**Hand-over after the visit to the aerial-film outfitter**

They equip film crews. They buy a bare aircraft, add gimbal, camera and parachute, and sell the set. They want a folding camera octocopter, 200 a year. It is a premium tool: reliability comes before price, though price still counts.

**Flying**
- 1,100 mm between opposite motors, the class their crews are trained on.
- 3 kg of gimbal and camera; take-off mass 10 kg at most.
- 5.45 kg ready to fly with battery, but without gimbal, camera and parachute.
- Full thrust twice the take-off limit, at no more than 6,600 rpm, for the noise on set.
- Ten minutes' hover at 7 kg, drawing about 1,070 W.
- It must stay controllable after losing one rotor or one flight computer.

**What it must fit**
- Their battery: six cells, 22.2 V, 10 Ah, 160 x 68 x 58 mm, 1.35 kg, with 8 mm AS250 plugs.
- Their gimbals, which clamp to two 12 mm rails 155 mm apart and need 260 mm clear down to the ground. They take battery voltage, 12 V and control signals, and return a picture to be sent to the ground.
- Their parachute, on a 4 mm cord that pulls 830 N as it opens.

**Handling**
- Packed, the aircraft goes into a round case 420 mm across and 750 mm high. Battery, propellers and other loose items may travel beside it.
- One person makes it ready in ten minutes with no more than one hand tool.
- Landings at up to 1 m/s at full mass, on grass, gravel or tarmac.
- Outdoor work, with dew and drizzle.
- Crews change a motor on location, so that must not mean opening up the whole aircraft.

Processes and suppliers are open.

**Design reasoning**

## What the numbers ask for

Twice 10 kg is 196 N, or 24.5 N a rotor. With the motors on a 550 mm radius, neighbours stand 421 mm apart. A 405 mm propeller leaves 16 mm between tips.

At the motor, 24.5 N puts 24.5 × 0.443 = 10.9 N m on a hinge at radius 107. If one rotor stops at 10 kg, the rest can still hold lift, level and heading: 17.3 N from the two beside it and the two at right angles to it, 14.4 N from the opposite one and 7.2 N from the last two.

## Main choices

| Question | Taken | Turned down | Why it loses |
|---|---|---|---|
| Stowing the arms | Fold down 90° | Fold up | From the same hinge, the motor bells' tops come to radius 55, where neighbours are 42 mm apart and the bells 46 wide |
| | | Unplug each arm | 24 motor contacts to mate at every set-up |
| Hub | Two 2 mm plates, 30 mm apart | One 4 mm plate | 10.9 N m across a 101 mm octagon side bends it to 40 MPa; the pair carries it in plane at about 2 MPa |
| Arm tube | 20 x 1 mm | 16 x 1 mm | First bending falls from 28 to 20 Hz, close to the sensor mount |
| Propeller | 405 mm | 381 mm | Needs a thrust coefficient of 0.078 at 6,600 rpm, against 0.061 |
| Speed controllers | In the hub | Under the motors | More mass at the tips, and long battery leads that need extra capacitors |

## A hinge that holds itself

A milled bracket stands between the plates at each arm. The arm's socket swings in it on a 5 mm shoulder bolt. Lift presses the socket's collar against the bracket's bridge, 26 mm out from the pivot: 10.9 / 0.026 = 420 N, metal on metal, and the fold nut's thread carries none of it.

A round nut holds the arm up at rest. Its spigot sits in a keyhole, and five turns free it. The arm's own 1.2 N m puts about 37 N on it, and the 10.6 g of a level landing about 390 N. The spigot takes that crosswise, so finger-tight is enough.

A freed arm shouldn't drop on the user's hand. Three conical washers squeeze the socket's ear between bronze flanges with 1,500 N. At a friction of 0.2 and a cautious 3.2 mm radius, two faces give 1.9 N m.

The side arms would meet the skids at about 65°, so the legs come off first. Each leg is held by one captive thumb screw of 13 turns.

## Arm and motor

At full thrust the tube sees 24.5 × 411 / 270 mm³ = 37 MPa at the socket's mouth and bends 3 mm. Plain pins fix it in the socket and fix the outer motor clamp to it, so the motor stays upright.

Each rotor is a direct-drive 4114 outrunner of 400 rpm/V on two 684 bearings. Ideal power at 24.5 N is 216 W. At a figure of merit of 0.6 that is 360 W, or 0.52 N m at 6,600 rpm, against a peak of 0.6. Hover at 10 kg needs 0.26 N m, against 0.36 lasting. Four propellers turn each way, and the clockwise rotors have left-hand threads.

## Landing on springy legs

A leg gives 98 N/mm and the two ends of its skid 82, in series 44.6. A level landing of 10 kg at 1 m/s peaks at √(89,200 × 10) + 98 = 1,042 N, and each skid end sees 261 N × 156 mm / 150 mm³ = 271 MPa beside its tee. A landing on one skid puts √(44,600 × 10) + 98 = 766 N on its leg, and the skid sees 383 N × 156 mm / 150 mm³ = 398 MPa. That is past the yield of 6061, so the skids are 7075. Their wall is 2.5 mm, because 1.5 mm would see about 480 MPa, close to the yield of 7075 too. The leg tubes are also 7075: the same landing gives 100 N m / 270 mm³ = 370 MPa at the socket's mouth. It also puts 113 N m on the two leg bolts, 12.5 mm apart, or about 9 kN each; these and the seat's M3 screws are still to be worked out.

## Keeping the sensors quiet

Gyroscopes and barometers ride on a steel weight: 62 g on gel pads of 0.8 N/mm, which is 18 Hz, below the arms' 28. The compass sits on a mast, away from the motor currents.

## Power, wires and command

The battery lies on a tray on the payload rails, 81 mm behind the centre. There its own weight balances 3 kg hung 36 mm ahead. Its two plugs are of opposite gender, so it can't be connected the wrong way round.

A distribution board feeds eight 40 A controllers, each behind its own fuse. Three phase wires run over each pivot and inside the tube to bullet connectors under a 36 x 12 mm hatch below the motor. Four screws free the motor, and the connectors lift out on spare wire.

Two autopilots have separate 5 V supplies. The standby takes over when the other's heartbeat stops. One multi-pin lead serves the gimbal.

## Pieces and processes

Thirteen nylon shapes at 200 sets a year don't repay moulds, so they are printed.

| Pieces | Material | Process and what it asks |
|---|---|---|
| Hub plates, tray, video plate | Phenolic laminate | Routed; rounded inner corners |
| Arm tubes, rails | 6061-T6 | Sawn; arm tubes drilled and slotted in a jig |
| Leg tubes, skids, mast | 7075-T6 | Sawn; flats and holes aligned in one set-up |
| Brackets, sockets, clamps, leg fittings, anchor, mast foot | 6061-T6 | Milled; cutter radii, 1 mm saw slits |
| Fold nuts, plugs, propeller adapters, cap nuts, mast cone | 6061-T6 | Turned |
| Motor plates, propeller washers | 6061-T6 | Laser-cut, flat |
| Pivot nuts, sensor weight | Stainless 304 | Laser-cut, then tapped |
| Hinge bushes | Phosphor bronze | Turned |
| Heat sinks | 6063-T6 | Extruded, sawn |
| Cases, cable guides, cable bushes, antenna housing, socket holder, battery stop | PA12 | Nylon powder printing; snap catches cost nothing extra |
| Boards | FR4 | Placed, soldered, varnished |
| Skid sleeves | Foam | Moulded round a core pin |

Motors, propellers, controllers, radios, connectors and standard fasteners are bought.

## Assembly and service

The arms are built first. The lower plate gets its electronics, then the arms. Phase wires are drawn through and the motors plugged in, with nothing soldered in the hub. Power modules and leg fittings follow, then the upper plate, cases, mast, tray and rails. Legs, battery and propellers come last.

To pack, take off propellers and battery, free the fold nuts, pull the legs and fold the arms. The aircraft then stands on its eight tube ends.

## Against the brief

| Target | Verdict |
|---|---|
| 1,100 mm between motors | Met |
| 10 kg with 3 kg payload | Open: 9.2 kg by estimate, which leaves 0.8 kg for wiring and the parachute with its bracket and trigger; to be weighed |
| 5.45 kg ready to fly | **Missed**: about 6.2 kg estimated, without wiring and the parachute's bracket. Carbon arm tubes would save only 0.26 kg of the excess; will the buyer take the heavier aircraft? |
| Twice the weight in thrust at 6,600 rpm | Motor torque suffices by calculation; to be tested |
| Ten minutes at 1,070 W | 178 of 222 Wh; the draw is to be tested |
| One rotor or flight computer lost | Thrust suffices, but at 10 kg four motors then need 0.37 N m against 0.36 lasting; how long they bear it is to be worked out. Firmware is still to be written and tested |
| Battery and gimbal fit | Met: 8 mm from the pack up to the hub plate, less screw heads and strap; 12 mm rails, 155 mm apart. The gimbal's socket carries 22.2 V, 12 V, control and picture; the picture link is to be tested |
| 260 mm under the rails | Met: 294 mm at the video aerial, 289 mm at the gimbal's own plug |
| Case 420 x 750 mm | Met: 362 x 655 mm, propellers off |
| Parachute, 830 N | **Missed**: the pack still needs a bracket over the autopilots' case, with mass and clearance to be worked out from the pack's size and fixing, and a self-powered trigger, whose way of sensing flight and stopping the motors is to be worked out. Anchor at 106 MPa; the hub is to be pull-tested |
| Landing at 1 m/s | Level: 271 MPa. All on one skid: 398, below 7075's yield of about 500. Open: leg bolts, seat screws and a landing on one tip, to be worked out, then tested |
| Ready in ten minutes, one tool | To be tested; the propeller nuts need a bar |
| Dew and drizzle | To be tested |
| Motor change on location | Met: the hub stays closed |
| Price | Not costed; quotes for 200 sets are still to be asked for |

These weak spots remain:

- Aluminium arm tubes take pins, clamps and a hatch in a 1 mm wall, but weigh about 0.26 kg more than carbon ones; the buyer's answer on the mass decides whether they stay.
- At 9.2 kg the draw grows to about 73 A, which leaves under seven minutes if a fifth of the charge is kept in reserve; at the full 10 kg it is about 82 A and six minutes. The buyer is to be asked whether that will do.
- There is one battery and one distribution board. If either fails the aircraft falls, so the parachute needs a trigger with its own battery that fires by itself, but only in flight, and stops the motors first; the height it takes to open is to be tested.
- The parachute pulls 95 mm behind the centre, because the autopilots fill the deck, so the aircraft comes down nose low; a bridle to a second anchor in front is to be worked out.
- The hinge's friction is set by hand, and 0.03 mm of bedding-in costs a tenth of it.

The model that follows has neither the pack's bracket nor the self-powered trigger. Both hold up its release, and so does the buyer's answer on the mass.

design.py (build123d, millimetres) builds the pieces and their assembly, and ends with product, the parts list, where each made piece names the folder of its shop programs. Its other words: bodies: what moves as one, the first standing still; joins: how the copies of a body hold; joints: a tree, each at 0 in the pose drawn; stops: copies that meet at the end of a range; cables: drawn only; order: each copy with the way it comes from, and how far; show: about six seconds of the product at work; bends: pressed aside as the other moves; carries: the load of its use; yearly: how many are made in a year; spec: the ratings, loads, sizes and flows of such a product; drives: what moves each axis; tools: tool points with their payload; balances: it walks, flies, swims or balances. Part 1 of 4:

FILE: design.py
"""Folding camera octocopter, 1100 mm between opposite motors. The nose points to -y."""

import math
from functools import cache

from build123d import *


# ---------------------------------------------------------------- airframe
ARMS = 8
ARM_STEP = 360 / ARMS
MOTOR_R = 550
ARM_Z = 413  # tube axes above the floor
PLATE_T, PLATE_GAP, PLATE_APOTHEM = 2, 30, 122
PLATE_CORNER, LOBE_CORNER = 2.5, 4
LOWER_TOP = ARM_Z - PLATE_GAP / 2
LOWER_Z = LOWER_TOP - PLATE_T
UPPER_Z = ARM_Z + PLATE_GAP / 2
DECK_Z = UPPER_Z + PLATE_T
TAB_R, TAB_W = 139, 36
TIE_SLOT_R, TIE_SLOT = 77, (16, 7)
NOSE_SLOT_Y, NOSE_SLOT = -79, (28, 5)
RIBBON_SLOT_X, RIBBON_SLOT_Y, RIBBON_SLOT = 19, -3.5, (26, 8)
GROMMET_LIP, GROMMET_SLIT = 1.2, (16, 1)  # keeps rain out of the hub
CLEAR = {2.2: 2.4, 3: 3.4}  # clearance holes, ISO 273
TAPPING_HOLE, TAPPING_DEPTH = 1.7, 9  # for 2.2 thread-forming screws in PA12
SLIT = 1  # saw cut of every clamp
LEAD_IN, SMALL_LEAD_IN = 0.4, 0.3

# ---------------------------------------------------------------- folding root; x runs out along the arm from the pivot, z up from the tube's axis
PIVOT_R, PIVOT_Z, PIVOT_D = 107, -10, 5
PIVOT_L, PIVOT_THREAD, PIVOT_NECK = 40, 8, 1.5  # shoulder screw 5 x 40, M4
# The hinge is a friction one. Three conical washers in series squeeze the socket's solid ear between two bronze flanges with 1500 N:
# 1.9 N m at a friction of 0.2, against the arm's own 1.2. Bedding in by 0.03 costs a tenth of it.
PIVOT_BORE, PIVOT_SEAT, FLANGE_D = 5.03, 7, 9.6
PIVOT_BUSH, PRESSURE_BUSH = (7.02, 6, 0.6), (6.96, 8.1, 0.4)  # diameter, length, flange; the first is pressed into its cheek, the second slides
PIVOT_WASHER = (5.3, 9, 1)  # ISO 7092
DISC_SPRING, DISC_SPRINGS, DISC_FREE, DISC_TRAVEL = (4.3, 9, 1), 3, 1.3, 0.09  # DIN 6796: the free height of each, and how far it is pressed
DISC_H = DISC_FREE - DISC_TRAVEL
PIVOT_NUT, PIVOT_NUT_T = 9.6, 3  # square: the lower plate keeps it from turning, so that a key in the bolt's head sets the hinge
FOLD, FOLD_SLOT_FROM = 90, -7
HEEL_X, HEEL_LOW, HEEL_ROOT = 9, -24, 4.2  # folded, the socket's heel bears up against the bracket's back wall, through buffer and plate
BUFFER_X, BUFFER = -12, (5, 22, 2)
PIP_X, PIP_Y, PIP_D, PIP_H, PIP_HOLE = -4.5, 16.5, 3, 1.6, 3.15  # two pips locate the bracket on the lower plate
ROOT_SCREW_X, ROOT_SCREW_Y, ROOT_THREAD = 11, 16, 7.5
BRACKET_W, BRACKET_GAP, BRACKET_BACK, BRACKET_WALL, CHEEK_END = 38, 25.2, -16, 4, 15.5
BRACKET_INNER_R, BRACKET_CORNER, GUSSET_TO = 4.5, 1.5, 19.5
BRIDGE_FROM, BRIDGE_Z = 12, 12.5  # the bridge is the stop that carries the lift
COLLAR_FROM, COLLAR_TO = 20, TAB_R - PIVOT_R
LOCK_X, LOCK_Z = 27, 8.5
LOCK_PLATE_T, LOCK_PLATE_FROM, LOCK_PLATE_TO, LOCK_PLATE_LOW = 3, 8, 36, 3
LOCK_SEAT_D, LOCK_SLOT_W = 8, 4.6  # keyhole for the nut's spigot and the stud
WINDOW_D, WINDOW_Z = 12, 4
NOTCH_W, NOTCH_FLOOR = 17, -5
GUIDE_BORE, GUIDE_Z, GUIDE_LIP, GUIDE_PLAY = 12, 3, 1.2, 0.3
TONGUE, TIE_X, TIE_W, TIE_T, TIE_HEAD = (5.2, 8, 3), -20, 2.5, 1, (4.7, 5, 3.6)  # the phase wires are tied to the guide's tongue
PHASE_D, PHASE_PITCH = 2.6, 2.7  # 16 AWG
TUBE_D, TUBE_WALL = 20, 1
TUBE_FROM, TUBE_END_R = 5, 578
TUBE_L = TUBE_END_R - PIVOT_R - TUBE_FROM
BORE_PLAY, LEG_PLAY, SKID_PLAY = 0.04, 0.15, 0.1  # on drawn tube: of slit rings, and of the bores that can't spring open to their floor
SOCKET_W, SOCKET_EAR_R, SOCKET_BACK_TOP, CABLE_BORE = 24, 5, 3, 13
EAR_W, EAR_LOW, EAR_FOOT = 37.8, 4.5, -4
SOCKET_LUG_W, SOCKET_LUG_TOP, SOCKET_LUG_LOW, SOCKET_SCREW_Z = 15, -9.5, -17, -13.4
SOCKET_SAW_D, SOCKET_SAW_X, SOCKET_SAW_Z = 45, 26, -23.5
STUD_L, STUD_THREAD, LIGHTENING_HOLE = 20, 9.2, (4, 7)
PIN_X, PIN_D, PIN_L, PIN_HOLE = 12.5, 3, 24, 2.97  # plain safety pin, pressed through the socket
TUBE_END_GAP = 0.4  # tube and cable bush stop short of the socket's floor: the safety pin alone places them
PIN_PLAY = 0.05  # of the arm's two pins in the tube: they set the motor upright within a third of a degree
FOLD_NUT_D, FOLD_NUT_L, SPIGOT_D, SPIGOT_L = 14, 8, 7.7, 2.6
GRIP_BORE, GRIP_CORD, GRIP_Z, GRIP_GROOVE_W, GRIP_MOUTH = 3.5, 1.5, 3.5, 2, 5.3  # an O-ring in the nut grips the stud
NUT_TURNS, NUT_PITCH = 5, 0.7  # until its spigot is clear of the seat and it meets the stud's head
NUT_RECESS_D, NUT_RECESS = 8.2, 2.7  # for that head
NUT_Y = BRACKET_W / 2 + LOCK_PLATE_T
STUD_Y = NUT_Y + FOLD_NUT_L - NUT_RECESS + NUT_TURNS * NUT_PITCH
PIVOT_WASHER_Y = -SOCKET_W / 2 - PRESSURE_BUSH[2] - PRESSURE_BUSH[1]
DISC_Y = PIVOT_WASHER_Y - PIVOT_WASHER[2]
PIVOT_NUT_Y = DISC_Y - DISC_SPRINGS * DISC_H

# ---------------------------------------------------------------- motor mount; origin on the tube's axis under the motor
MOUNT_X = MOTOR_R - PIVOT_R
CLAMP_X, CLAMP_T, CLAMP_D = 24, 6, 25
CLAMP_TOP, CLAMP_EAR_LOW, CLAMP_W, CLAMP_SCREW_Y = 11.5, 4.5, 35, 14
LUG_W, LUG_ROOT, CLAMP_LUG_LOW, CLAMP_SCREW_Z = 10, 2.1, -19, -15.8
MOUNT_PIN_D, MOUNT_PIN_L, MOUNT_PIN_HOLE = 2.5, 28, 2.48  # pressed through the outer clamp
MOTOR_PLATE, MOTOR_PLATE_T, MOTOR_PLATE_CORNER = (57, 37), 3, 4
MOTOR_PCD, SHAFT_OPENING = 25, 7  # 4 x M3 on 25, as on 41-series outrunners
LEAD_X, LEAD_HOLE = 11.5, 10  # the leads drop through the plate into the tube
BUSH_WALL, BUSH_PLAY = 0.8, 0.2
LINER_D, LINER_TO, PIN_SLEEVE_D = 17.6, 17, 5
# The motor's three bullet connectors lie under a hatch in the tube, and lift out through it when the motor plate's four screws are undone.
HATCH, HATCH_PLAY, HATCH_LOW, HATCH_LIP, HATCH_LIP_T = (36, 12), 0.3, 7.2, 1, 1.4  # the motor's cable bush closes it, trapped under the plate
JOINT_D, JOINT_L, JOINT_X, JOINT_Y = 5, 21, MOUNT_X - HATCH[0] / 2, 2.9
PLUG_D, PLUG_L, PLUG_RIM, PLUG_BORE, PLUG_FLOOR = 17.7, 2.5, 2, 15.5, 1
MOTOR_Z = CLAMP_TOP + MOTOR_PLATE_T
TUBE_SEAT = TUBE_FROM - TUBE_END_GAP

# ---------------------------------------------------------------- motor 4114, from its mounting face
MOTOR_D, MOTOR_H, BELL_LOW, BELL_TOP, BELL_RIM = 46, 28.5, 3.5, 27.5, 2.4
BELL_WALL = 1.2  # the steel ring that carries the flux behind the magnets
BELL_HUB_D, BELL_HUB_LOW, SPOKES, SPOKE_SLANT = 23, 21.5, 9, 28
BASE_D, BASE_T, BASE_TUBE_D, BASE_TUBE_H = 40, 4, 13, 21
STATOR_D, STATOR_H, STATOR_LOW, STATOR_YOKE_D, SLOTS = 41, 14, 6.5, 26, 24
POLES, MAGNET_T, MAGNET_W = 22, 1, 4.4
SHAFT_D, BEARING_D, BEARING_W, BEARING_LOW = 4, 9, 4, 1.6  # two 684 bearings
SHAFT_STUB, SHAFT_PLAY, PILOT_DEPTH = 3.5, 0.02, 5  # the shaft's end centres the propeller adapter

# ---------------------------------------------------------------- propeller and its adapter
ADAPTER_D, ADAPTER_T, ADAPTER_PCD, ADAPTER_SINK, ADAPTER_SINK_D = 23, 5.5, 15, 3.3, 6
PROP_BORE, PROP_FLATS = 8, 7  # the propeller's double-D hole
DRIVE_D, DRIVE_FLATS, DRIVE_H = PROP_BORE - 0.04, PROP_FLATS - 0.1, 6
PROP_STUD, PROP_STUD_H, RELIEF_D, RELIEF_L = 6, 15.5, 4.6, 2
PROP_D, PROP_HUB_D, PROP_HUB_H = 405, 20, 7
PROP_ANGLE = 73  # blades ahead of their arm
# radius, leading edge ahead of the axis, trailing edge behind it, thickness, blade angle
BLADE = [(6, 7, 7, 6, 0), (14, 9, 8.5, 6, 3), (25, 10.5, 8.5, 5.2, 13), (38, 12.5, 11, 4.2, 22), (57, 14.5, 20, 3.6, 20), (80, 15, 26, 3.2, 15),
         (106, 14.5, 23.5, 2.8, 12), (140, 13, 17, 2.2, 9), (172, 10.5, 11, 1.7, 7), (191, 6.5, 7, 1.2, 6.5), (PROP_D / 2, 0, 4.5, 0.8, 6)]
CAMBER = 0.03
PROP_WASHER_D, PROP_WASHER_T = 17, 1.5
CAP_D, CAP_SKIRT, CAP_H, CAP_TIP_R, CAP_THREAD, CAP_HOLE_D, CAP_HOLE_Z = 12, 2, 16, 3.2, 8.5, 2.5, 12

# ---------------------------------------------------------------- legs; z runs up the leg from the skid's axis, -x is inboard
SKID_X, LEG_LEAN = 245, 22
SKID_D, SKID_WALL, SKID_L = 12, 2.5, 450
SLEEVE_D, SLEEVE_L, SLEEVE_END, SLEEVE_BORE, SLEEVE_VENT, SLEEVE_RINGS, SLEEVE_GROOVE, SLEEVE_EDGE = 23, 120, 3, 11.2, 7, 5, 1, 2.5
SKID_Z = SLEEVE_D / 2
TEE_D, TEE_MOUTH, TEE_FLOOR = 24, 28, 11
TEE_NOSE_W, TEE_NOSE_LOW, TEE_NOSE_R, TEE_COVE_R, TEE_COVE_Z = 16, -7.5, 6, 8, 3.5
TEE_LUG_X, TEE_LUG_LOW, TEE_SCREW_X, TEE_SCREW_Z = -19, 19, -15.4, 23.5
TEE_SAW_D, TEE_SAW_X, TEE_SAW_Z = 32, -24.5, 17.5
LEG_COLLAR_Z, LEG_COLLAR_T = 319, 6  # clamped by a lug on its outboard side
DRAW_X, DRAW_EYE_W, DRAW_L, DRAW_TURNS, DRAW_PITCH, DRAW_HEAD = -17, 8, 35, 13, 0.5, (10, 8)
CLIP, CLIP_AT = (2.3, 6, 0.6), LEG_COLLAR_T + DRAW_TURNS * DRAW_PITCH  # DIN 6799: it keeps the freed screw in its collar
DRAG_BORE, DRAG_SEAT = 2.5, 2  # an O-ring in the collar grips the screw
INSERT_D, INSERT_L = 5, 6  # a steel thread for the screw
LEG_SOCKET_Z, LEG_SOCKET_D, LEG_SOCKET_H, LEG_SOCKET_DEPTH, LEG_SOCKET_LUG_H = 348, 25, 57, 29, 12
LEG_HEAD_FROM, LEG_HEAD_W, LEG_BOLTS, LEG_BOLT_HOLE = 32, 16, (39.5, 52), 5.1
LEG_L = LEG_SOCKET_Z + LEG_SOCKET_DEPTH - TEE_FLOOR
TEE_PIN_Z, KEY_PIN_Z, KEY_NOTCH_W, KEY_NOTCH_L = 16, 24, 3.2, 7.5  # two pins keep the skid fore and aft when it lands on one tip
SEAT_X, SEAT_FROM, SEAT_TO, SEAT_T, SEAT_EDGE, SEAT_CORNER = 100, 86, 120, 4, 3.1, 2
FORK_W, FORK_GAP, FORK_TO, FORK_H, FORK_NOSE_R = 24, 16.1, 110, 31, 10
LEG_OUT = 520

# ---------------------------------------------------------------- payload rails and battery tray
RAIL_D, RAIL_WALL, RAIL_X, RAIL_Z, RAIL_L = 12, 1, 77.5, 311, 240  # 12 mm rails, 155 apart: the usual gimbal mount
RAIL_CAP_D, RAIL_CAP_L, RAIL_CAP_END = 14, 8, 2
RING_D, RING_T, RING_LUG_LOW, RING_SCREW_Z, POST_W = 17, 7, -14, -10.9, 9
HANGER_Y, HANGER_H, HANGER_SCREWS, HANGER_FOOT_H, HANGER_BRACE_H = 38, LOWER_Z - RAIL_Z, (1, -7), 11, 30
SADDLE_H, SADDLE_YS = 16, (54, 86)  # leaves 8 over the battery, for screw heads and swelling
TRAY_Z = RAIL_Z + SADDLE_H
TRAY_TOP = TRAY_Z + PLATE_T
BATTERY_L, BATTERY_W, BATTERY_H, BATTERY_Y = 160, 68, 58, 81
GRIP_STRIP, GRIP_STRIP_X = (10, 150, 1), 25.5
BATTERY_STOP, BATTERY_STOP_SCREW_X = (40, 6, 10), 14
BATTERY_Z = TRAY_TOP + GRIP_STRIP[2]
BATTERY_STOP_Y = BATTERY_Y - (BATTERY_L + BATTERY_STOP[1]) / 2
TRAY_W, TRAY_WING, TRAY_WAIST = 77, (168, 48), (112, 122)  # the waist lets the folded rear arms by
TRAY_WINDOW, TRAY_WINDOW_PITCH = (40, 26), 54
STRAP_W, STRAP_T, STRAP_SQUEEZE = 20, 1, 0.3
STRAP_YS = (BATTERY_Y - TRAY_WINDOW_PITCH, BATTERY_Y + TRAY_WINDOW_PITCH)
STRAP_SLOT, STRAP_SLOT_X = (STRAP_W + 4, 5), 33
GIMBAL_X, GIMBAL_Y, GIMBAL_APRON = -52, 34, 26  # the gimbal's socket
VIDEO_X, VIDEO_Y, VIDEO_BOARD, VIDEO_SCREW_Y, VIDEO_POST = -54, 70, (28, 44), 18, 16
VIDEO_TX, VIDEO_AERIAL = (22, 26, 8), (11, 30)  # its aerial hangs under the tray, below battery and plates
LAMP = (24, 14, 6)  # under the tray's tail, in view of the pilot below and behind
LAMP_Y = BATTERY_Y + (BATTERY_L - LAMP[1]) / 2
LAMP_LEAD_D, LAMP_SLOT, LAMP_SLOT_AT = 1.6, (12, 5), (-42, 56)
LAMP_CLIP, LAMP_CLIP_X, LAMP_CLIP_YS = (8, 8, 4), -25, (112, 86)

# ---------------------------------------------------------------- power, between the plates
BOARD_T, BOARD_HOLE = 1.6, 2.5
ESC_R, ESC_L, ESC_W, ESC_H, ESC_PAD = 57, 36, 20, 3, 1
ESC_FOAM, ESC_FOAM_FREE = 2, 3  # squeezed under the controller, and as sold and drawn
SINK_L, SINK_W, SINK_CHANNEL, SINK_WEB, SINK_H, SINK_SCREW_Y = 22, 32.6, 20.6, 1.5, 13, 13.3
SINK_ROOF = ESC_FOAM + ESC_H + ESC_PAD
FINS, FIN_T, FIN_PITCH = 6, 1.2, 3.6
PDB_APOTHEM, PDB_POST, PDB_CORNER = 45, 12, 3
PDB_Z = LOWER_TOP + PDB_POST
PDB_HOLES = [(-21, 7), (21, 7), (-14, -15), (14, -15)]  # fits one way only
ESC_SOCKET, ESC_PINS = (12, 14, 5.5), (-3.4, 1.6, 5.2)  # XT30 (2+2): plus, minus and the throttle pair in one keyed plug
PDB_RIBBON_X = 13.5
RECEIVER_AT, LAMP_AT, PAYLOAD_AT, LINK_AT, SENSOR_AT, STANDBY_AT = 0, 90, 180, 225, 270, 315  # bearings round the distribution board
TERMINAL_X, TERMINAL_Y, TERMINAL_D, TERMINAL_POST, TERMINAL_SPIGOT, TERMINAL_HOLE = 9, 14, 10, 6.5, 7, 7.1
SPRING_WASHER = (5.3, 11, 1.2)  # DIN 6796, pressed flat
LUG_T, LUG_D, LUG_L = 2.5, 9, 26
BULLET_NECK_D, BULLET_D, BULLET_NOSE_D, BULLET_PIN, BULLET_DEPTH, BULLET_HEEL = 13.6, 15, 11.5, 8, 12, 3  # AS250
BULLET_HUB_L, BULLET_LEAD_L = 24, 35  # the battery's poles reach past the plates, where fingers can pull them
BULLET_Y, BULLET_Z = 90, 17  # above the rear pivot bolts
HOLDER, HOLDER_PLAY, HOLDER_MOUTH = (35, 12, BULLET_Z + 4.5), 0.3, 12.8
HOLDER_Y = BULLET_Y + HOLDER[1] / 2
MODULE_R, MODULE_BOARD, MODULE_HOLES, MODULE_CASE, MODULE_PLUG_Y = 96, (38, 24), [(-16, -9), (16, 9)], (42, 28, 15), 3
MODULE_FOOT, MODULE_FOOT_X, MODULE_FOOT_SCREWS = (14, 10, 12), -3, (-7, 1)  # lifts the case over the pivot bolts and their keys
GX_X, GX_HOLE, PANEL_NUT_T = -68, 16.2, 2  # GX16 panel socket
RADIO_X, RADIO, RADIO_TAPE = 90, (22, 30, 8), 1  # inboard of the pivot bolts
AERIAL_R, AERIAL_EAR, AERIAL_D, AERIAL_L = 126, 14, 9, 50
SMA_D, SMA_PITCH, SMA_L, SMA_AF, SMA_TAIL, SMA_HOLE = 6.35, 0.7, 10, 8, (3, 9), 6.5  # 1/4-36 bulkhead socket

# ---------------------------------------------------------------- avionics on the upper plate
CASE_WALL, CASE_CORNER, CASE_EDGE, BOSS_D, BASE_PLATE_T, BOARD_Z = 1.5, 3, 1.2, 5, 1.5, 5
DAMPER, PILOT_BOARD_Z = (37, 49, 2), 6
RIM_PLAY, RIM_T, RIM_H = 0.3, 1.2, 1.2
CATCH_W, CATCH_Z, CATCH_TOP, CATCH_BARB, CATCH_PLAY = 10, 3.7, 5.2, 0.5, 0.15
CASE_Z = DECK_Z + DAMPER[2]
PILOT_CASE, PILOT_CASE_Y, PILOT_DAMPER_X = (92, 68, 17), 36, 24
PILOT_BOARD, PILOT_BOARD_X, PILOT_RIB = (42, 62), 22.5, 5
PILOT_HOLES = [(x, y) for x in (-17.5, 17.5) for y in (-20, 20)]
PILOT_POSTS = [(side * PILOT_BOARD_X + x, y) for side in (-1, 1) for x, y in PILOT_HOLES]
PILOT_GNSS_XS, PILOT_USB_X = (-13.5, 0), 12.5  # the receiver's lead comes in at the first socket; the cross link joins the boards' second ones
SENSOR_CASE, SENSOR_CASE_Y = (41, 53, 21), -43.5
# The sensor case is shut all round. It breathes through its floor, from the gap over the deck, which is open to every side and so stays near static pressure.
SENSOR_VENT, SENSOR_PAD, SENSOR_PAD_PITCH = 4, (10, 10, DAMPER[2]), (27, 39)
SENSOR_SLOT, SENSOR_SLOT_Y, SENSOR_SLIT, DECK_SLOT = (12, 4), 20, (8, 1), (16, 6)  # the ribbon's way down, through a grommet in the floor and through the deck
SENSOR_BOARD, SENSOR_NOTCH = (33, 45), (16, 6)  # 2.5 clear of the walls; the plug and its ribbon's bend lie in the notch
BAROMETER_Y, BAROMETER_FOAM = 13, (26, 10, 3)
SENSOR_HOLES = [(x, y) for x in (-13, 13) for y in (-19, 19)]
# 62 g float on 0.8 N/mm and sink 0.8: no mode lies over 18 Hz, against 28 Hz of the arms' first bending and 57 to 72 Hz of hover
GEL_PAD, GEL_PITCH, GEL_Y, SENSOR_WEIGHT_T, SENSOR_SPACER = (6, 6, 5), (18, 24), 1.3, 5, (2.2, 4, 1)  # the pads stand round the centre of mass
SENSOR_WEIGHT_Z = BASE_PLATE_T + GEL_PAD[2]
SENSOR_BOARD_Z = SENSOR_WEIGHT_Z + SENSOR_WEIGHT_T + SENSOR_SPACER[2]
PLUG_WINDOW, PLUG_WINDOW_H, RIBBON_WINDOW = 12, 5, 16  # for JST GH, micro USB and JST SHD plugs; the height is from the board
ANCHOR_W, ANCHOR_H, ANCHOR_FOOT_T, ANCHOR_EDGE, ANCHOR_BASE, ANCHOR_CROWN, ANCHOR_EYE, ANCHOR_BLEND = 8, 11, 4, 5, 32, 12, 5, 3.2
MAST_ARM, DISH_Z = 2, 582
FOOT_L, FOOT_T, FOOT_D, FOOT_H = 42, 2, 14, 13
CONE_D, CONE_TOP_D, CONE_H, CONE_SKIRT = 13, 8, 19, 6
FOOT_SEAT, CONE_STUB_D, CONE_STUB, CONE_BORE = 7, 7.03, 4, 3.8
# The mast is held in the foot alone and swings at 35 Hz, well under the 57 to 72 Hz of hover; the cone only limits its sway
MAST_D, MAST_PLAY = 3.5, 0.05
MAST_FLAT, MAST_FLAT_W, MAST_CROWN_FLAT, MAST_SCREW_Z, MAST_SCREW_L = 1.25, 4, 5.5, 4.5, 5  # flats at foot and dish point the compass at the nose
DISH_D, DISH_RIM, DISH_BOWL_D, DISH_BOWL_H, DISH_NECK_D, DISH_H, DISH_SOCKET = 35, 1, 28.6, 4.5, 6.5, 11, 5
LID_H, LID_RIM, LID_FLAT_D = 2.6, 0.5, 28
GNSS, GNSS_PLUG, GNSS_LOW, GNSS_PLAY, GNSS_LEAD_D = (18, 18, 5), (8, 2.5, 3), -3.5, 0.3, 2.5
WRAP_ZS, WRAP_W, WRAP_T = (485, 535), 10, 0.3  # tape holds the lead behind the mast
MAST_L = DISH_Z - DISH_H + DISH_SOCKET - DECK_Z

UP = (Align.CENTER, Align.CENTER, Align.MIN)
DOWN = (Align.CENTER, Align.CENTER, Align.MAX)


def polar(r, degrees, side=0):
    """The point r out along that bearing and side to the left of it."""
    c, s = math.cos(math.radians(degrees)), math.sin(math.radians(degrees))
    return r * c - side * s, r * s + side * c


def bearing(k):
    return ARM_STEP * (k + 0.5)


def facing(point, way):
    """The place at point whose z points that way."""
    return Plane(origin=point, z_dir=way).location


def bore(point, way, d, depth):
    """Takes a flat-bottomed hole out of the part that is being built."""
    with Locations(facing(point, way)):
        Cylinder(d / 2, depth, align=UP, mode=Mode.SUBTRACT)


def lead_in(point, way, d, size=LEAD_IN):
    with Locations(facing(point, way)):
        Cone(d / 2 + size, d / 2, size, align=UP, mode=Mode.SUBTRACT)


def drilled(point, way, d, depth):
    """A blind hole that ends in the drill's point."""
    bore(point, way, d, depth)
    with Locations(facing(Vector(point) + Vector(way) * depth, way)):
        Cone(d / 2, 0, d / 2 * math.tan(math.radians(20)), align=UP, mode=Mode.SUBTRACT)


def blind_thread(point, way, d, length):
    """A tapped hole, with the tap drill's run-out and point under it."""
    pitch = {3: 0.5, 4: 0.7}[d]
    bore(point, way, d, length)
    drilled(point, way, d - pitch, length + 1.6 * pitch)


def pin_hole(point, way, d, depth):
    """Reamed through, and countersunk where the pin goes in."""
    bore(point, way, d, depth)
    lead_in(point, way, d, SMALL_LEAD_IN)


def clamp_screw_hole(point, way, width):
    """M3 across a slit: clear in the lug under the head, tapped in the other."""
    bore(point, way, 3, width)
    bore(point, way, CLEAR[3], width / 2)


def mirrored(half):
    """A closed outline from its right half."""
    return half + [(-x, y) for x, y in reversed(half)]


def near(sketch, *points):
    return [min(sketch.vertices(), key=lambda v: math.dist((v.X, v.Y), p)) for p in points]


ROOT_SCREWS = [(x, y) for x in (-ROOT_SCREW_X, ROOT_SCREW_X) for y in (-ROOT_SCREW_Y, ROOT_SCREW_Y)]
ROOT_HOLES = [polar(PIVOT_R + x, bearing(k), y) for k in range(ARMS) for x, y in ROOT_SCREWS]
SEAT_HOLES = [polar(PIVOT_R + x, side * bearing(0), -side * ROOT_SCREW_Y) for side in (1, -1) for x in (-ROOT_SCREW_X, ROOT_SCREW_X)]
ANCHOR_X, ANCHOR_Y = polar(PIVOT_R - ROOT_SCREW_X, bearing(1), ROOT_SCREW_Y)
ANCHOR_HOLES = [(-ANCHOR_X, ANCHOR_Y), (ANCHOR_X, ANCHOR_Y)]
PIP_HOLES = [polar(PIVOT_R + PIP_X, bearing(k), y) for k in range(ARMS) for y in (-PIP_Y, PIP_Y)]
SINK_HOLES = [polar(ESC_R, bearing(k), y) for k in range(ARMS) for y in (-SINK_SCREW_Y, SINK_SCREW_Y)]
HANGER_HOLES = [(side * (RAIL_X + x), y) for side in (1, -1) for y in (-HANGER_Y, HANGER_Y) for x in HANGER_SCREWS]
MODULE_ANGLES = (ARM_STEP, 3 * ARM_STEP)
MODULE_PLATE_HOLES = [polar(MODULE_R + x, a) for a in MODULE_ANGLES for x in MODULE_FOOT_SCREWS]
AERIAL_HOLES = [polar(AERIAL_R, a) for a in MODULE_ANGLES]
HOLDER_HOLES = [(0, HOLDER_Y + y) for y in (-3, 3)]
SADDLE_HOLES = [(side * RAIL_X, y) for side in (1, -1) for y in SADDLE_YS]
STOP_HOLES = [(side * BATTERY_STOP_SCREW_X, BATTERY_STOP_Y) for side in (1, -1)]
VIDEO_HOLES = [(VIDEO_X, VIDEO_Y + y) for y in (-VIDEO_SCREW_Y, VIDEO_SCREW_Y)]
MOTOR_HOLES = [polar(MOTOR_PCD / 2, 45 + 90 * k) for k in range(4)]
MOUNT_HOLES = [(x, y) for x in (-CLAMP_X, CLAMP_X) for y in (-CLAMP_SCREW_Y, CLAMP_SCREW_Y)]
ADAPTER_HOLES = [polar(ADAPTER_PCD / 2, 120 * k) for k in range(3)]
TERMINALS = [(-TERMINAL_X, TERMINAL_Y), (TERMINAL_X, TERMINAL_Y)]
RIBBON_SLOTS = [(-RIBBON_SLOT_X, RIBBON_SLOT_Y), (RIBBON_SLOT_X, RIBBON_SLOT_Y)]
# hole diameter: places
UPPER_HOLES = {CLEAR[3]: ROOT_HOLES}
LOWER_HOLES = {CLEAR[3]: ROOT_HOLES + SINK_HOLES + HANGER_HOLES + PDB_HOLES, CLEAR[2.2]: MODULE_PLATE_HOLES + HOLDER_HOLES, PIP_HOLE: PIP_HOLES, SMA_HOLE: AERIAL_HOLES}
TRAY_HOLES = {CLEAR[3]: SADDLE_HOLES + VIDEO_HOLES, CLEAR[2.2]: STOP_HOLES, SMA_HOLE: [(VIDEO_X, VIDEO_Y)]}


# ================================================================ hub
def make_upper_plate():
    with BuildPart() as plate:
        with BuildSketch() as outline:
            RegularPolygon(PLATE_APOTHEM, ARMS, major_radius=False, rotation=bearing(0))
            with PolarLocations(TAB_R - TAB_W / 2, ARMS, bearing(0)):
                Rectangle(TAB_W, TAB_W)
            fillet(outline.vertices(), PLATE_CORNER)
            with PolarLocations(TIE_SLOT_R, ARMS, bearing(0)):
                SlotOverall(*TIE_SLOT, rotation=90, mode=Mode.SUBTRACT)
            with Locations((0, NOSE_SLOT_Y)):
                SlotOverall(*NOSE_SLOT, mode=Mode.SUBTRACT)
            with Locations(*RIBBON_SLOTS):
                RectangleRounded(*RIBBON_SLOT, PLATE_CORNER, mode=Mode.SUBTRACT)
            with Locations((0, SENSOR_CASE_Y + SENSOR_SLOT_Y)):
                SlotOverall(*DECK_SLOT, mode=Mode.SUBTRACT)
            for d, places in UPPER_HOLES.items():
                with Locations(*places):
                    Circle(d / 2, mode=Mode.SUBTRACT)
        extrude(amount=PLATE_T)
    return plate.part


def make_lower_plate():
    """The sockets fold down through its slots."""
    with BuildPart() as plate:
        with BuildSketch() as outline:
            RegularPolygon(PLATE_APOTHEM, ARMS, major_radius=False, rotation=bearing(0))
            with PolarLocations(PIVOT_R + FOLD_SLOT_FROM, ARMS, bearing(0)):
                Rectangle(TAB_W, BRACKET_GAP, align=(Align.MIN, Align.CENTER), mode=Mode.SUBTRACT)
            fillet(outline.vertices().filter_by(lambda v: math.hypot(v.X, v.Y) > PLATE_APOTHEM), LOBE_CORNER)
            fillet(outline.vertices().filter_by(lambda v: math.hypot(v.X, v.Y) < PIVOT_R), PLATE_CORNER)
            for angle in MODULE_ANGLES:
                with Locations(polar(AERIAL_R - AERIAL_EAR / 2, angle)):
                    SlotCenterToCenter(AERIAL_EAR, AERIAL_EAR, rotation=angle)
            fillet(near(outline, *[polar(PLATE_APOTHEM, angle, side * AERIAL_EAR / 2) for angle in MODULE_ANGLES for side in (1, -1)]), PLATE_CORNER)
            with Locations((GX_X, 0)):
                Circle(GX_HOLE / 2, mode=Mode.SUBTRACT)
            for d, places in LOWER_HOLES.items():
                with Locations(*places):
                    Circle(d / 2, mode=Mode.SUBTRACT)
        extrude(amount=PLATE_T)
    return plate.part


def make_root_bracket():
    half, top = BRACKET_W / 2, PLATE_GAP / 2
    lock_face, inside = half + LOCK_PLATE_T, BRACKET_BACK + BRACKET_WALL
    swing = math.hypot(LOCK_X, LOCK_Z - PIVOT_Z)
    with BuildPart() as bracket:
        with BuildSketch(Plane.XY.offset(-top)) as cheeks:
            Polygon((BRACKET_BACK, -half), (CHEEK_END, -half), (CHEEK_END, half), (BRACKET_BACK, half), align=None)
            fillet(cheeks.vertices().group_by(Axis.X)[0], BRACKET_CORNER)
        extrude(amount=PLATE_GAP)
        with BuildSketch(Plane.XY.offset(LOCK_PLATE_LOW)) as roof:
            Polygon((0, -half), (COLLAR_TO, -half), (COLLAR_TO, half - 4), (LOCK_PLATE_TO, half), (LOCK_PLATE_TO, lock_face),
                    (LOCK_PLATE_FROM + LOCK_PLATE_T, lock_face), (LOCK_PLATE_FROM, half), (0, half), align=None)
            fillet(near(roof, (COLLAR_TO, half - 4), (LOCK_PLATE_FROM, half)), BRACKET_INNER_R)
            fillet(near(roof, (COLLAR_TO, -half)), BRACKET_CORNER)
        extrude(amount=top - LOCK_PLATE_LOW)
        with BuildSketch(Plane.XY.offset(-top)) as room:  # for the socket and its ears
            far = 2 * LOCK_PLATE_TO
            Polygon((inside, -BRACKET_GAP / 2), (CHEEK_END, -BRACKET_GAP / 2), (CHEEK_END, -far), (far, -far), (far, half), (CHEEK_END, half),
                    (CHEEK_END, BRACKET_GAP / 2), (inside, BRACKET_GAP / 2), align=None)
            fillet(room.vertices().group_by(Axis.X)[0], BRACKET_INNER_R)
            fillet(near(room, (CHEEK_END, half)), COLLAR_FROM - CHEEK_END - 0.3)
            chamfer(near(room, (CHEEK_END, BRACKET_GAP / 2), (CHEEK_END, -BRACKET_GAP / 2)), LEAD_IN)
        extrude(amount=top + BRIDGE_Z, mode=Mode.SUBTRACT)
        with Locations((BRIDGE_FROM, -half, LOCK_PLATE_LOW)):  # a gusset carries the bridge on the side that has no lock plate
            Box(GUSSET_TO - BRIDGE_FROM, half - BRACKET_GAP / 2, BRIDGE_Z - LOCK_PLATE_LOW, align=Align.MIN)
        with BuildSketch(Plane.XY.offset(BRIDGE_Z)):
            with Locations(((inside + BRIDGE_FROM) / 2, 0)):
                RectangleRounded(BRIDGE_FROM - inside, BRACKET_GAP, BRACKET_INNER_R)
        extrude(amount=top - BRIDGE_Z, mode=Mode.SUBTRACT)
        with Locations((BRACKET_BACK, 0, NOTCH_FLOOR)):
            Box(4 * BRACKET_WALL, NOTCH_W, PLATE_GAP, align=UP, mode=Mode.SUBTRACT)
        with BuildSketch(Plane.XZ.offset(-half)):  # keyhole: the stud swings out of it about the pivot
            with BuildLine():
                CenterArc((0, PIVOT_Z), swing, 0, math.degrees(math.atan2(LOCK_Z - PIVOT_Z, LOCK_X)))
            trace(line_width=LOCK_SLOT_W)
            with Locations((LOCK_X, LOCK_Z)):
                Circle(LOCK_SEAT_D / 2)
        extrude(amount=-LOCK_PLATE_T, mode=Mode.SUBTRACT)
        with Locations((PIP_X, -PIP_Y, -top), (PIP_X, PIP_Y, -top)):
            Cylinder(PIP_D / 2, PIP_H, align=DOWN)
        chamfer(bracket.edges().group_by(Axis.Z)[0], SMALL_LEAD_IN)
        bore((0, half, PIVOT_Z), (0, -1, 0), PIVOT_SEAT, BRACKET_W)
        bore((0, half, WINDOW_Z), (0, -1, 0), WINDOW_D, BRACKET_W)
        for x, y in ROOT_SCREWS:
            for side in (1, -1):
                blind_thread((x, y, side * top), (0, 0, -side), 3, ROOT_THREAD)
    return bracket.part


def hinge_bush(d, length, flange, thrust_end=False):
    """From its friction face. thrust_end: the springs bear on its far end, where the bore keeps its edge."""
    with BuildPart() as bush:
        Cylinder(FLANGE_D / 2, flange, align=UP)
        Cylinder(d / 2, flange + length, align=UP)
        Hole(PIVOT_BORE / 2)
        ends = bush.edges().filter_by(GeomType.CIRCLE).group_by(Axis.Z)
        chamfer(ends[0] + (ends[-1].sort_by(SortBy.RADIUS)[-1:] if thrust_end else ends[-1]), SMALL_LEAD_IN)
    return bush.part


def make_pivot_bush():
    return hinge_bush(*PIVOT_BUSH)


def make_pressure_bush():
    return hinge_bush(*PRESSURE_BUSH, thrust_end=True)


def make_pivot_nut():
    with BuildPart() as nut:
        add(rounded_block((PIVOT_NUT, PIVOT_NUT, PIVOT_NUT_T), 1))
        Hole(2)
    return nut.part


def make_cable_guide():
    """Slides down into the bracket's notch; its rounded bore keeps the leads off the metal, and its tongue takes their pull."""
    high, wide = PLATE_GAP / 2 - NOTCH_FLOOR - GUIDE_PLAY, NOTCH_W - 2 * GUIDE_PLAY
    deep = BRACKET_WALL + GUIDE_PLAY + 2 * GUIDE_LIP
    with BuildPart() as guide:
        Box(deep, wide, high, align=UP)
        with Locations((-(deep - GUIDE_LIP) / 2, 0, 0)):
            Box(GUIDE_LIP, NOTCH_W + 2 * GUIDE_LIP, high, align=UP)
        with Locations(((deep - GUIDE_LIP) / 2 + 0.3, 0, 0)):
            Box(GUIDE_LIP, NOTCH_W + GUIDE_LIP, high, align=UP)
        bore((-deep, 0, GUIDE_Z - NOTCH_FLOOR), (1, 0, 0), GUIDE_BORE, 2 * deep)
        fillet(guide.edges().filter_by(GeomType.CIRCLE).filter_by(lambda e: abs(e.radius - GUIDE_BORE / 2) < 0.01 and e.is_closed), GUIDE_LIP)
        with Locations((GUIDE_LIP - deep / 2, 0, 0)):
            Box(TONGUE[0] + GUIDE_LIP, *TONGUE[1:], align=(Align.MAX, Align.CENTER, Align.MIN))
        with Locations((-deep / 2 - TONGUE[0], 0, 0)):  # a hook keeps the tie on
            Box(TIE_T, TONGUE[1], TIE_T, align=(Align.MIN, Align.CENTER, Align.MAX))
    return guide.part


def make_cable_tie():
    """Round tongue and wires, from the tongue's underside."""
    high = TONGUE[2] + PHASE_D
    with BuildPart() as tie:
        with BuildSketch(Plane.YZ):
            with Locations((0, high / 2)):
                RectangleRounded(TONGUE[1] + 2 * TIE_T, high + 2 * TIE_T, TIE_T)
                Rectangle(TONGUE[1], high, mode=Mode.SUBTRACT)
        extrude(amount=TIE_W / 2, both=True)
        with Locations((0, 0, high)):
            Box(*TIE_HEAD, align=UP)
    return tie.part


def grommet(slot, corner, panel, slit):
    """From the panel's underside."""
    with BuildPart() as rubber:
        for z in (-GROMMET_LIP, panel):
            with BuildSketch(Plane.XY.offset(z)):
                RectangleRounded(*(side + 2 * GROMMET_LIP for side in slot), corner + GROMMET_LIP)
            extrude(amount=GROMMET_LIP)
        with BuildSketch():
            RectangleRounded(*slot, corner)
        extrude(amount=panel)
        Box(*slit, 4 * panel, mode=Mode.SUBTRACT)
    return rubber.part


def make_parachute_anchor():
    """Bridges the two rear root brackets and hangs on their screws, so that an opening shock of 10 g, 830 N, doesn't bend the plates."""
    end = ANCHOR_X + ANCHOR_EDGE
    with BuildPart() as anchor:
        with BuildSketch(Plane.XZ) as side:
            Polygon(*mirrored([(end, 0), (end, ANCHOR_FOOT_T), (ANCHOR_BASE / 2, ANCHOR_FOOT_T), (ANCHOR_CROWN / 2, ANCHOR_H)]), align=None)
            fillet(side.vertices().filter_by(lambda v: abs(v.X) < ANCHOR_X), ANCHOR_BLEND)
            with Locations((0, ANCHOR_H / 2)):
                Circle(ANCHOR_EYE / 2, mode=Mode.SUBTRACT)
        extrude(amount=ANCHOR_W / 2, both=True)
        for way in (1, -1):
            lead_in((0, -way * ANCHOR_W / 2, ANCHOR_H / 2), (0, way, 0), ANCHOR_EYE, 2 * LEAD_IN)
            bore((way * ANCHOR_X, 0, 0), (0, 0, 1), CLEAR[3], ANCHOR_FOOT_T)
    return anchor.part


# ================================================================ arm
def make_arm_socket():
    half, low = SOCKET_W / 2, PIVOT_Z - SOCKET_EAR_R
    with BuildPart() as socket:
        with BuildSketch(Plane.YZ.offset(-SOCKET_EAR_R)) as sleeve:
            Circle(half)
            Rectangle(SOCKET_W, -HEEL_LOW, align=(Align.CENTER, Align.MAX))
            fillet(sleeve.vertices().group_by(Axis.Y)[0], 2)
        extrude(amount=COLLAR_FROM + SOCKET_EAR_R)
        with BuildSketch(Plane.XZ) as back:  # the back slopes up from the pivot's ear
            Polygon((-SOCKET_EAR_R, PIVOT_Z + 3), (SOCKET_BACK_TOP, BRIDGE_Z), (-2 * SOCKET_EAR_R, BRIDGE_Z), (-2 * SOCKET_EAR_R, PIVOT_Z + 3), align=None)
            with Locations((HEEL_X, low)):  # the throat behind the heel
                RectangleRounded(SOCKET_W, SOCKET_W, HEEL_ROOT, align=(Align.MAX, Align.MAX))
        extrude(amount=SOCKET_W, both=True, mode=Mode.SUBTRACT)
        with BuildSketch(Plane.YZ.offset(COLLAR_FROM)) as collar:
            lug = SOCKET_LUG_W / 2
            Polygon(*mirrored([(lug, SOCKET_LUG_LOW), (lug, SOCKET_LUG_TOP), (half, EAR_FOOT), (EAR_W / 2, EAR_LOW), (EAR_W / 2, BRIDGE_Z)]), align=None)
            fillet(collar.vertices().group_by(Axis.Y)[0] + collar.vertices().group_by(Axis.Y)[-1], 1)
            fillet(near(collar, (lug, SOCKET_LUG_TOP), (-lug, SOCKET_LUG_TOP)), 3.2)
        extrude(amount=COLLAR_TO - COLLAR_FROM)
        bore((COLLAR_TO, 0, 0), (-1, 0, 0), TUBE_D + BORE_PLAY, COLLAR_TO - TUBE_SEAT)
        lead_in((COLLAR_TO, 0, 0), (-1, 0, 0), TUBE_D + BORE_PLAY)
        bore((COLLAR_TO, 0, 0), (-1, 0, 0), CABLE_BORE, 2 * COLLAR_TO)
        with BuildSketch(Plane.XZ):  # the slitting saw stops short of the pivot's ear, which stays solid
            with Locations((SOCKET_SAW_X, SOCKET_SAW_Z)):
                Circle(SOCKET_SAW_D / 2)
        extrude(amount=SLIT / 2, both=True, mode=Mode.SUBTRACT)
        bore((0, half, PIVOT_Z), (0, -1, 0), PIVOT_BORE, SOCKET_W)
        lead_in((0, half, PIVOT_Z), (0, -1, 0), PIVOT_BORE, SMALL_LEAD_IN)
        pin_hole((PIN_X, half, 0), (0, -1, 0), PIN_HOLE, SOCKET_W)
        clamp_screw_hole(((COLLAR_FROM + COLLAR_TO) / 2, lug, SOCKET_SCREW_Z), (0, -1, 0), SOCKET_LUG_W)
        blind_thread((LOCK_X, EAR_W / 2, LOCK_Z), (0, -1, 0), 4, STUD_THREAD)
        bore((LOCK_X, -EAR_W / 2, LOCK_Z), (0, 1, 0), *LIGHTENING_HOLE)
    return socket.part


def make_fold_nut():
    with BuildPart() as nut:
        Cylinder(FOLD_NUT_D / 2, FOLD_NUT_L, align=UP)
        Cylinder(SPIGOT_D / 2, SPIGOT_L, align=DOWN)
        ends = nut.edges().filter_by(GeomType.CIRCLE)
        chamfer(ends.filter_by(lambda e: e.radius > SPIGOT_D / 2 + 1) + ends.group_by(Axis.Z)[0], LEAD_IN)
        Hole(2)
        bore((0, 0, FOLD_NUT_L), (0, 0, -1), GRIP_MOUTH, FOLD_NUT_L - GRIP_Z)
        bore((0, 0, FOLD_NUT_L), (0, 0, -1), NUT_RECESS_D, NUT_RECESS)
        with Locations((0, 0, GRIP_Z)):
            Cylinder(GRIP_BORE / 2 + GRIP_CORD, GRIP_GROOVE_W, mode=Mode.SUBTRACT)
    return nut.part


def o_ring(inside):
    with BuildPart() as ring:
        Torus((inside + GRIP_CORD) / 2, GRIP_CORD / 2)
    return ring.part


def make_arm_tube():
    """Along x from its inner end."""
    with BuildPart() as arm:
        with BuildSketch(Plane.YZ):
            Circle(TUBE_D / 2)
            Circle(TUBE_D / 2 - TUBE_WALL, mode=Mode.SUBTRACT)
        extrude(amount=TUBE_L)
        bore((PIN_X - TUBE_FROM, TUBE_D, 0), (0, -1, 0), PIN_D + PIN_PLAY, 2 * TUBE_D)
        bore((MOUNT_X + CLAMP_X - TUBE_FROM, TUBE_D, 0), (0, -1, 0), MOUNT_PIN_D + PIN_PLAY, 2 * TUBE_D)
        with BuildSketch():
            with Locations((MOUNT_X - TUBE_FROM, 0)):
                SlotOverall(*HATCH)
        extrude(amount=TUBE_D, mode=Mode.SUBTRACT)
    return arm.part


def make_tube_plug():
    with BuildPart() as plug:
        Cylinder(TUBE_D / 2, PLUG_RIM, align=UP)
        Cylinder(PLUG_D / 2, PLUG_L, align=DOWN)
        ends = plug.edges().filter_by(GeomType.CIRCLE).group_by(Axis.Z)
        chamfer(ends[0] + ends[-1], LEAD_IN)
        bore((0, 0, PLUG_RIM), (0, 0, -1), PLUG_BORE, PLUG_RIM + PLUG_L - PLUG_FLOOR)
    return plug.part


def make_motor_clamp():
    """Flat in x and y, with the motor toward +y."""
    with BuildPart() as clamp:
        with BuildSketch() as outline:
            Circle(CLAMP_D / 2)
            with Locations((0, CLAMP_TOP)):
                Rectangle(CLAMP_W, CLAMP_TOP - CLAMP_EAR_LOW, align=(Align.CENTER, Align.MAX))
                Rectangle(CLAMP_W, CLAMP_D, align=(Align.CENTER, Align.MIN), mode=Mode.SUBTRACT)
            Rectangle(LUG_W, -CLAMP_LUG_LOW, align=(Align.CENTER, Align.MAX))
            fillet(outline.vertices().filter_by(lambda v: abs(math.hypot(v.X, v.Y) - CLAMP_D / 2) < 0.01 and v.Y < CLAMP_EAR_LOW + 1), LUG_ROOT)
            fillet(outline.vertices().filter_by(lambda v: abs(v.X) > CLAMP_W / 2 - 0.01 or v.Y < CLAMP_LUG_LOW + 0.01), 0.8)
            Circle((TUBE_D + BORE_PLAY) / 2, mode=Mode.SUBTRACT)
            Rectangle(SLIT, CLAMP_D, align=(Align.CENTER, Align.MAX), mode=Mode.SUBTRACT)
        extrude(amount=CLAMP_T)
        lead_in((0, 0, CLAMP_T), (0, 0, -1), TUBE_D + BORE_PLAY, SMALL_LEAD_IN)
        lead_in((0, 0, 0), (0, 0, 1), TUBE_D + BORE_PLAY, SMALL_LEAD_IN)
        clamp_screw_hole((LUG_W / 2, CLAMP_SCREW_Z, CLAMP_T / 2), (-1, 0, 0), LUG_W)
        pin_hole((CLAMP_D / 2, 0, CLAMP_T / 2), (-1, 0, 0), MOUNT_PIN_HOLE, CLAMP_D)
        for x in (-CLAMP_SCREW_Y, CLAMP_SCREW_Y):
            bore((x, CLAMP_TOP, CLAMP_T / 2), (0, -1, 0), 3, CLAMP_TOP)
    return clamp.part


def make_motor_plate():
    with BuildPart() as plate:
        with BuildSketch() as outline:
            RectangleRounded(*MOTOR_PLATE, MOTOR_PLATE_CORNER)
            with Locations(*MOTOR_HOLES, *MOUNT_HOLES):
                Circle(CLEAR[3] / 2, mode=Mode.SUBTRACT)
            Circle(SHAFT_OPENING / 2, mode=Mode.SUBTRACT)
            with Locations((LEAD_X, 0)):
                Circle(LEAD_HOLE / 2, mode=Mode.SUBTRACT)
        extrude(amount=MOTOR_PLATE_T)
    return plate.part


def make_root_cable_bush():
    """Lines the socket and the tube's mouth and sleeves the safety pin, so that the phase wires slide on nylon as the arm folds. The pin holds it."""
    shank, liner, step = (CABLE_BORE - BUSH_PLAY) / 2, LINER_D / 2, TUBE_FROM + BUSH_WALL
    with BuildPart() as bush:
        with BuildSketch() as wall:
            Polygon((-SOCKET_EAR_R, shank - BUSH_WALL), (step, shank - BUSH_WALL), (PIN_X - PIN_SLEEVE_D, liner - BUSH_WALL), (LINER_TO, liner - BUSH_WALL), (LINER_TO, liner),
                    (TUBE_FROM, liner), (TUBE_FROM, shank), (-SOCKET_EAR_R, shank), align=None)
            fillet(wall.vertices().group_by(Axis.X)[0] + wall.vertices().group_by(Axis.X)[-1], SMALL_LEAD_IN)
        revolve(axis=Axis.X)
        with Locations(facing((PIN_X, 0, 0), (0, 1, 0))):
            Cylinder(PIN_SLEEVE_D / 2, LINER_D - BUSH_WALL)
            Cylinder(CLEAR[PIN_D] / 2, TUBE_D, mode=Mode.SUBTRACT)
    return bush.part

def make_motor_cable_bush():
    """Closes the tube's hatch and lines the hole in the motor plate; it stays on the motor's leads. The origin is the motor mount's."""
    long, wide = (side - 2 * HATCH_PLAY for side in HATCH)
    sleeve = LEAD_HOLE - BUSH_PLAY
    with BuildPart() as bush:
        with BuildSketch(Plane.XY.offset(HATCH_LOW)):
            SlotOverall(long, wide)
            SlotOverall(long - 2 * BUSH_WALL, wide - 2 * BUSH_WALL, mode=Mode.SUBTRACT)
        extrude(amount=CLAMP_TOP - HATCH_LIP_T - HATCH_LOW)
        with BuildSketch(Plane.XY.offset(CLAMP_TOP)):
            SlotOverall(HATCH[0] + 2 * HATCH_LIP, wide)
        extrude(amount=-HATCH_LIP_T)
        with Locations((LEAD_X, 0, CLAMP_TOP)):
            Cylinder(sleeve / 2, MOTOR_PLATE_T, align=UP)
        bore((LEAD_X, 0, 0), (0, 0, 1), sleeve - 2 * BUSH_WALL, MOTOR_Z)
        fillet(bush.edges().group_by(Axis.Z)[-1], SMALL_LEAD_IN)
    return bush.part


# ================================================================ motor (bought)
def make_motor_base():
    with BuildPart() as base:
        with BuildSketch():
            Circle(BASE_D / 2)
            with PolarLocations(LEAD_X + 0.5, 4):
                Circle(LEAD_HOLE / 2, mode=Mode.SUBTRACT)
        extrude(amount=BELL_LOW - 0.5)
        with Locations(*MOTOR_HOLES):
            Cylinder(3, BASE_T, align=UP)
            Cylinder(1.5, BASE_T, align=UP, mode=Mode.SUBTRACT)
        Cylinder(BASE_TUBE_D / 2, BASE_TUBE_H, align=UP)
        Hole(BEARING_D / 2 - 1)
        bore((0, 0, 0), (0, 0, 1), BEARING_D, BEARING_LOW + BEARING_W)
        bore((0, 0, BASE_TUBE_H), (0, 0, -1), BEARING_D, BEARING_W)
    return base.part


def make_motor_stator():
    with BuildPart() as stator:
        with BuildSketch(Plane.XY.offset(STATOR_LOW)):
            Circle(STATOR_D / 2)
            Circle(STATOR_D / 2 - 0.8, mode=Mode.SUBTRACT)
            with PolarLocations(STATOR_D / 2, SLOTS, 180 / SLOTS):
                Rectangle(3, 1.2, mode=Mode.SUBTRACT)
            with PolarLocations((STATOR_D + STATOR_YOKE_D) / 4 - 0.4, SLOTS):
                Rectangle((STATOR_D - STATOR_YOKE_D) / 2, 1.6)
            Circle(STATOR_YOKE_D / 2)
            Circle(BASE_TUBE_D / 2, mode=Mode.SUBTRACT)
        extrude(amount=STATOR_H)
    return stator.part


def make_motor_windings():
    length = (STATOR_D - STATOR_YOKE_D) / 2 - 1.2
    with BuildPart() as coils:
        with Locations((0, 0, STATOR_LOW + STATOR_H / 2)):
            with PolarLocations(STATOR_YOKE_D / 2 + 0.1 + length / 2, SLOTS):
                Box(length, 3.3, STATOR_H + 3.6)
                Box(length, 1.6, STATOR_H, mode=Mode.SUBTRACT)
    return coils.part


def make_motor_bearing():
    with BuildPart() as ring:
        Cylinder(BEARING_D / 2, BEARING_W, align=UP)
        Hole(SHAFT_D / 2 + 0.02)
    return ring.part


def make_motor_bell():
    """Its slanted spokes pump air through the windings."""
    inside, rim = MOTOR_D / 2 - BELL_WALL, MOTOR_D / 2 - BELL_RIM
    with BuildPart() as bell:
        with BuildSketch(Plane.XZ):
            Polygon((inside, BELL_LOW), (MOTOR_D / 2, BELL_LOW), (MOTOR_D / 2, BELL_TOP - 0.6), (MOTOR_D / 2 - 0.6, BELL_TOP), (rim, BELL_TOP),
                    (rim, BELL_TOP - 4.5), (inside, BELL_TOP - 4.5), align=None)
        revolve(axis=Axis.Z)
        with Locations((0, 0, BELL_HUB_LOW)):
            Cylinder(BELL_HUB_D / 2, MOTOR_H - BELL_HUB_LOW, align=UP)
        with Locations((0, 0, BELL_TOP - 2.3)):
            with PolarLocations((rim + BELL_HUB_D / 2) / 2, SPOKES):
                Box(rim - BELL_HUB_D / 2 + 2, 6, 1.4, rotation=(SPOKE_SLANT, 0, 0))
        Hole(SHAFT_D / 2)
        for x, y in ADAPTER_HOLES:
            bore((x, y, MOTOR_H), (0, 0, -1), 3, MOTOR_H - BELL_HUB_LOW)
    return bell.part


def make_motor_magnets():
    with BuildPart() as magnets:
        with BuildSketch(Plane.XY.offset(STATOR_LOW)):
            with PolarLocations(MOTOR_D / 2 - BELL_WALL, POLES):
                Rectangle(4 * MAGNET_T, MAGNET_W)
            Circle(MOTOR_D / 2 - BELL_WALL, mode=Mode.INTERSECT)
            Circle(MOTOR_D / 2 - BELL_WALL - MAGNET_T, mode=Mode.SUBTRACT)
        extrude(amount=STATOR_H)
    return magnets.part


def make_motor_shaft():
    with BuildPart() as shaft:
        Cylinder(SHAFT_D / 2, MOTOR_H, align=UP)
        Cylinder((SHAFT_D - SHAFT_PLAY) / 2, MOTOR_H + SHAFT_STUB, align=UP)
        chamfer(shaft.edges().group_by(Axis.Z)[-1], SMALL_LEAD_IN)
        with Locations((0, 0, BEARING_LOW - 0.05)):  # the circlip under the lower bearing
            Cylinder(3.5, 0.6, align=DOWN)
    return shaft.part


# ================================================================ propeller
def make_prop_adapter():
    with BuildPart() as adapter:
        with BuildSketch(Plane.XZ):
            seat, top, r = ADAPTER_T + DRIVE_H, ADAPTER_T + PROP_STUD_H, PROP_STUD / 2
            Polygon((0, 0), (ADAPTER_D / 2, 0), (ADAPTER_D / 2, ADAPTER_T - LEAD_IN), (ADAPTER_D / 2 - LEAD_IN, ADAPTER_T), (DRIVE_D / 2, ADAPTER_T),
                    (DRIVE_D / 2, seat - LEAD_IN), (DRIVE_D / 2 - LEAD_IN, seat), (RELIEF_D / 2, seat), (RELIEF_D / 2, seat + RELIEF_L), (r, seat + RELIEF_L),
                    (r, top - 0.7), (r - 0.7, top), (0, top), align=None)
        revolve(axis=Axis.Z)
        with Locations(*[(0, side * (DRIVE_FLATS / 2 + 1), ADAPTER_T) for side in (1, -1)]):
            Box(DRIVE_D, 2, DRIVE_H, align=UP, mode=Mode.SUBTRACT)
        with Locations(*[(x, y, ADAPTER_T) for x, y in ADAPTER_HOLES]):
            CounterBoreHole(CLEAR[3] / 2, ADAPTER_SINK_D / 2, ADAPTER_SINK)
        drilled((0, 0, 0), (0, 0, 1), SHAFT_D, PILOT_DEPTH)
        lead_in((0, 0, 0), (0, 0, 1), SHAFT_D, SMALL_LEAD_IN)
    return adapter.part


def aerofoil(r, lead, trail, thick, angle, hand):
    """A blade's section at radius r. hand 1 turns anticlockwise from above, so that the edge toward +y leads and stands high."""
    slope, chord = math.tan(math.radians(angle)), lead + trail

    def point(t, side):
        y = lead - t * chord
        swell = 2.6 * math.sqrt(t) * (1 - t) * thick / 2
        return Vector(r, hand * y, y * slope + 4 * CAMBER * chord * t * (1 - t) * min(r / 50, 1) + side * swell)

    stations = (0, 0.02, 0.1, 0.3, 0.55, 0.8, 1)
    return Face(Wire([Edge.make_spline([point(t, side) for t in stations], parameters=list(range(len(stations)))) for side in (1, -1)]))


def propeller(hand):
    blade = Solid.make_loft([aerofoil(*row, hand).outer_wire() for row in BLADE])
    with BuildPart() as prop:
        Cylinder(PROP_HUB_D / 2, PROP_HUB_H)
        with PolarLocations(0, 2):
            add(blade)
        with BuildSketch():
            Circle(PROP_BORE / 2)
            Rectangle(2 * PROP_BORE, PROP_FLATS, mode=Mode.INTERSECT)
        extrude(amount=PROP_HUB_H, both=True, mode=Mode.SUBTRACT)
    return prop.part


def make_propeller_ccw():
    return propeller(1)


def make_propeller_cw():
    return propeller(-1)


def washer(inner, outer, thick):
    with BuildPart() as ring:
        Cylinder(outer / 2, thick, align=UP)
        Hole(inner / 2)
    return ring.part


def make_prop_washer():
    return washer(PROP_STUD + 0.4, PROP_WASHER_D, PROP_WASHER_T)


def cap_flank():
    """Where the cap nut's cone runs into its round tip: radius, height."""
    reach, rise = CAP_D / 2, CAP_H - CAP_TIP_R - CAP_SKIRT
    lean = math.acos(CAP_TIP_R / math.hypot(reach, rise)) - math.atan2(rise, reach)
    return CAP_TIP_R * math.cos(lean), CAP_H - CAP_TIP_R + CAP_TIP_R * math.sin(lean)


def make_cap_nut():
    """Tightened by a bar through its cross hole."""
    with BuildPart() as nut:
        with BuildSketch(Plane.XZ):
            with BuildLine():
                Polyline((0, CAP_H), (0, 0), (CAP_D / 2, 0), (CAP_D / 2, CAP_SKIRT), cap_flank())
                RadiusArc(cap_flank(), (0, CAP_H), -CAP_TIP_R)
            make_face()
        revolve(axis=Axis.Z)
        bore((0, 0, 0), (0, 0, 1), PROP_STUD, CAP_THREAD)
        bore((0, 0, 0), (0, 0, 1), PROP_STUD - 1, CAP_THREAD + 1.6)
        bore((-CAP_D, 0, CAP_HOLE_Z), (1, 0, 0), CAP_HOLE_D, 2 * CAP_D)
    return nut.part


# ================================================================ landing gear
def up_the_leg(s):
    """x and z of the point s up the right leg."""
    return SKID_X - s * math.sin(math.radians(LEG_LEAN)), SKID_Z + s * math.cos(math.radians(LEG_LEAN))


FORK_BOLTS = [(up_the_leg(LEG_SOCKET_Z + s)[0] - SEAT_X, up_the_leg(LEG_SOCKET_Z + s)[1] - LOWER_Z) for s in LEG_BOLTS]
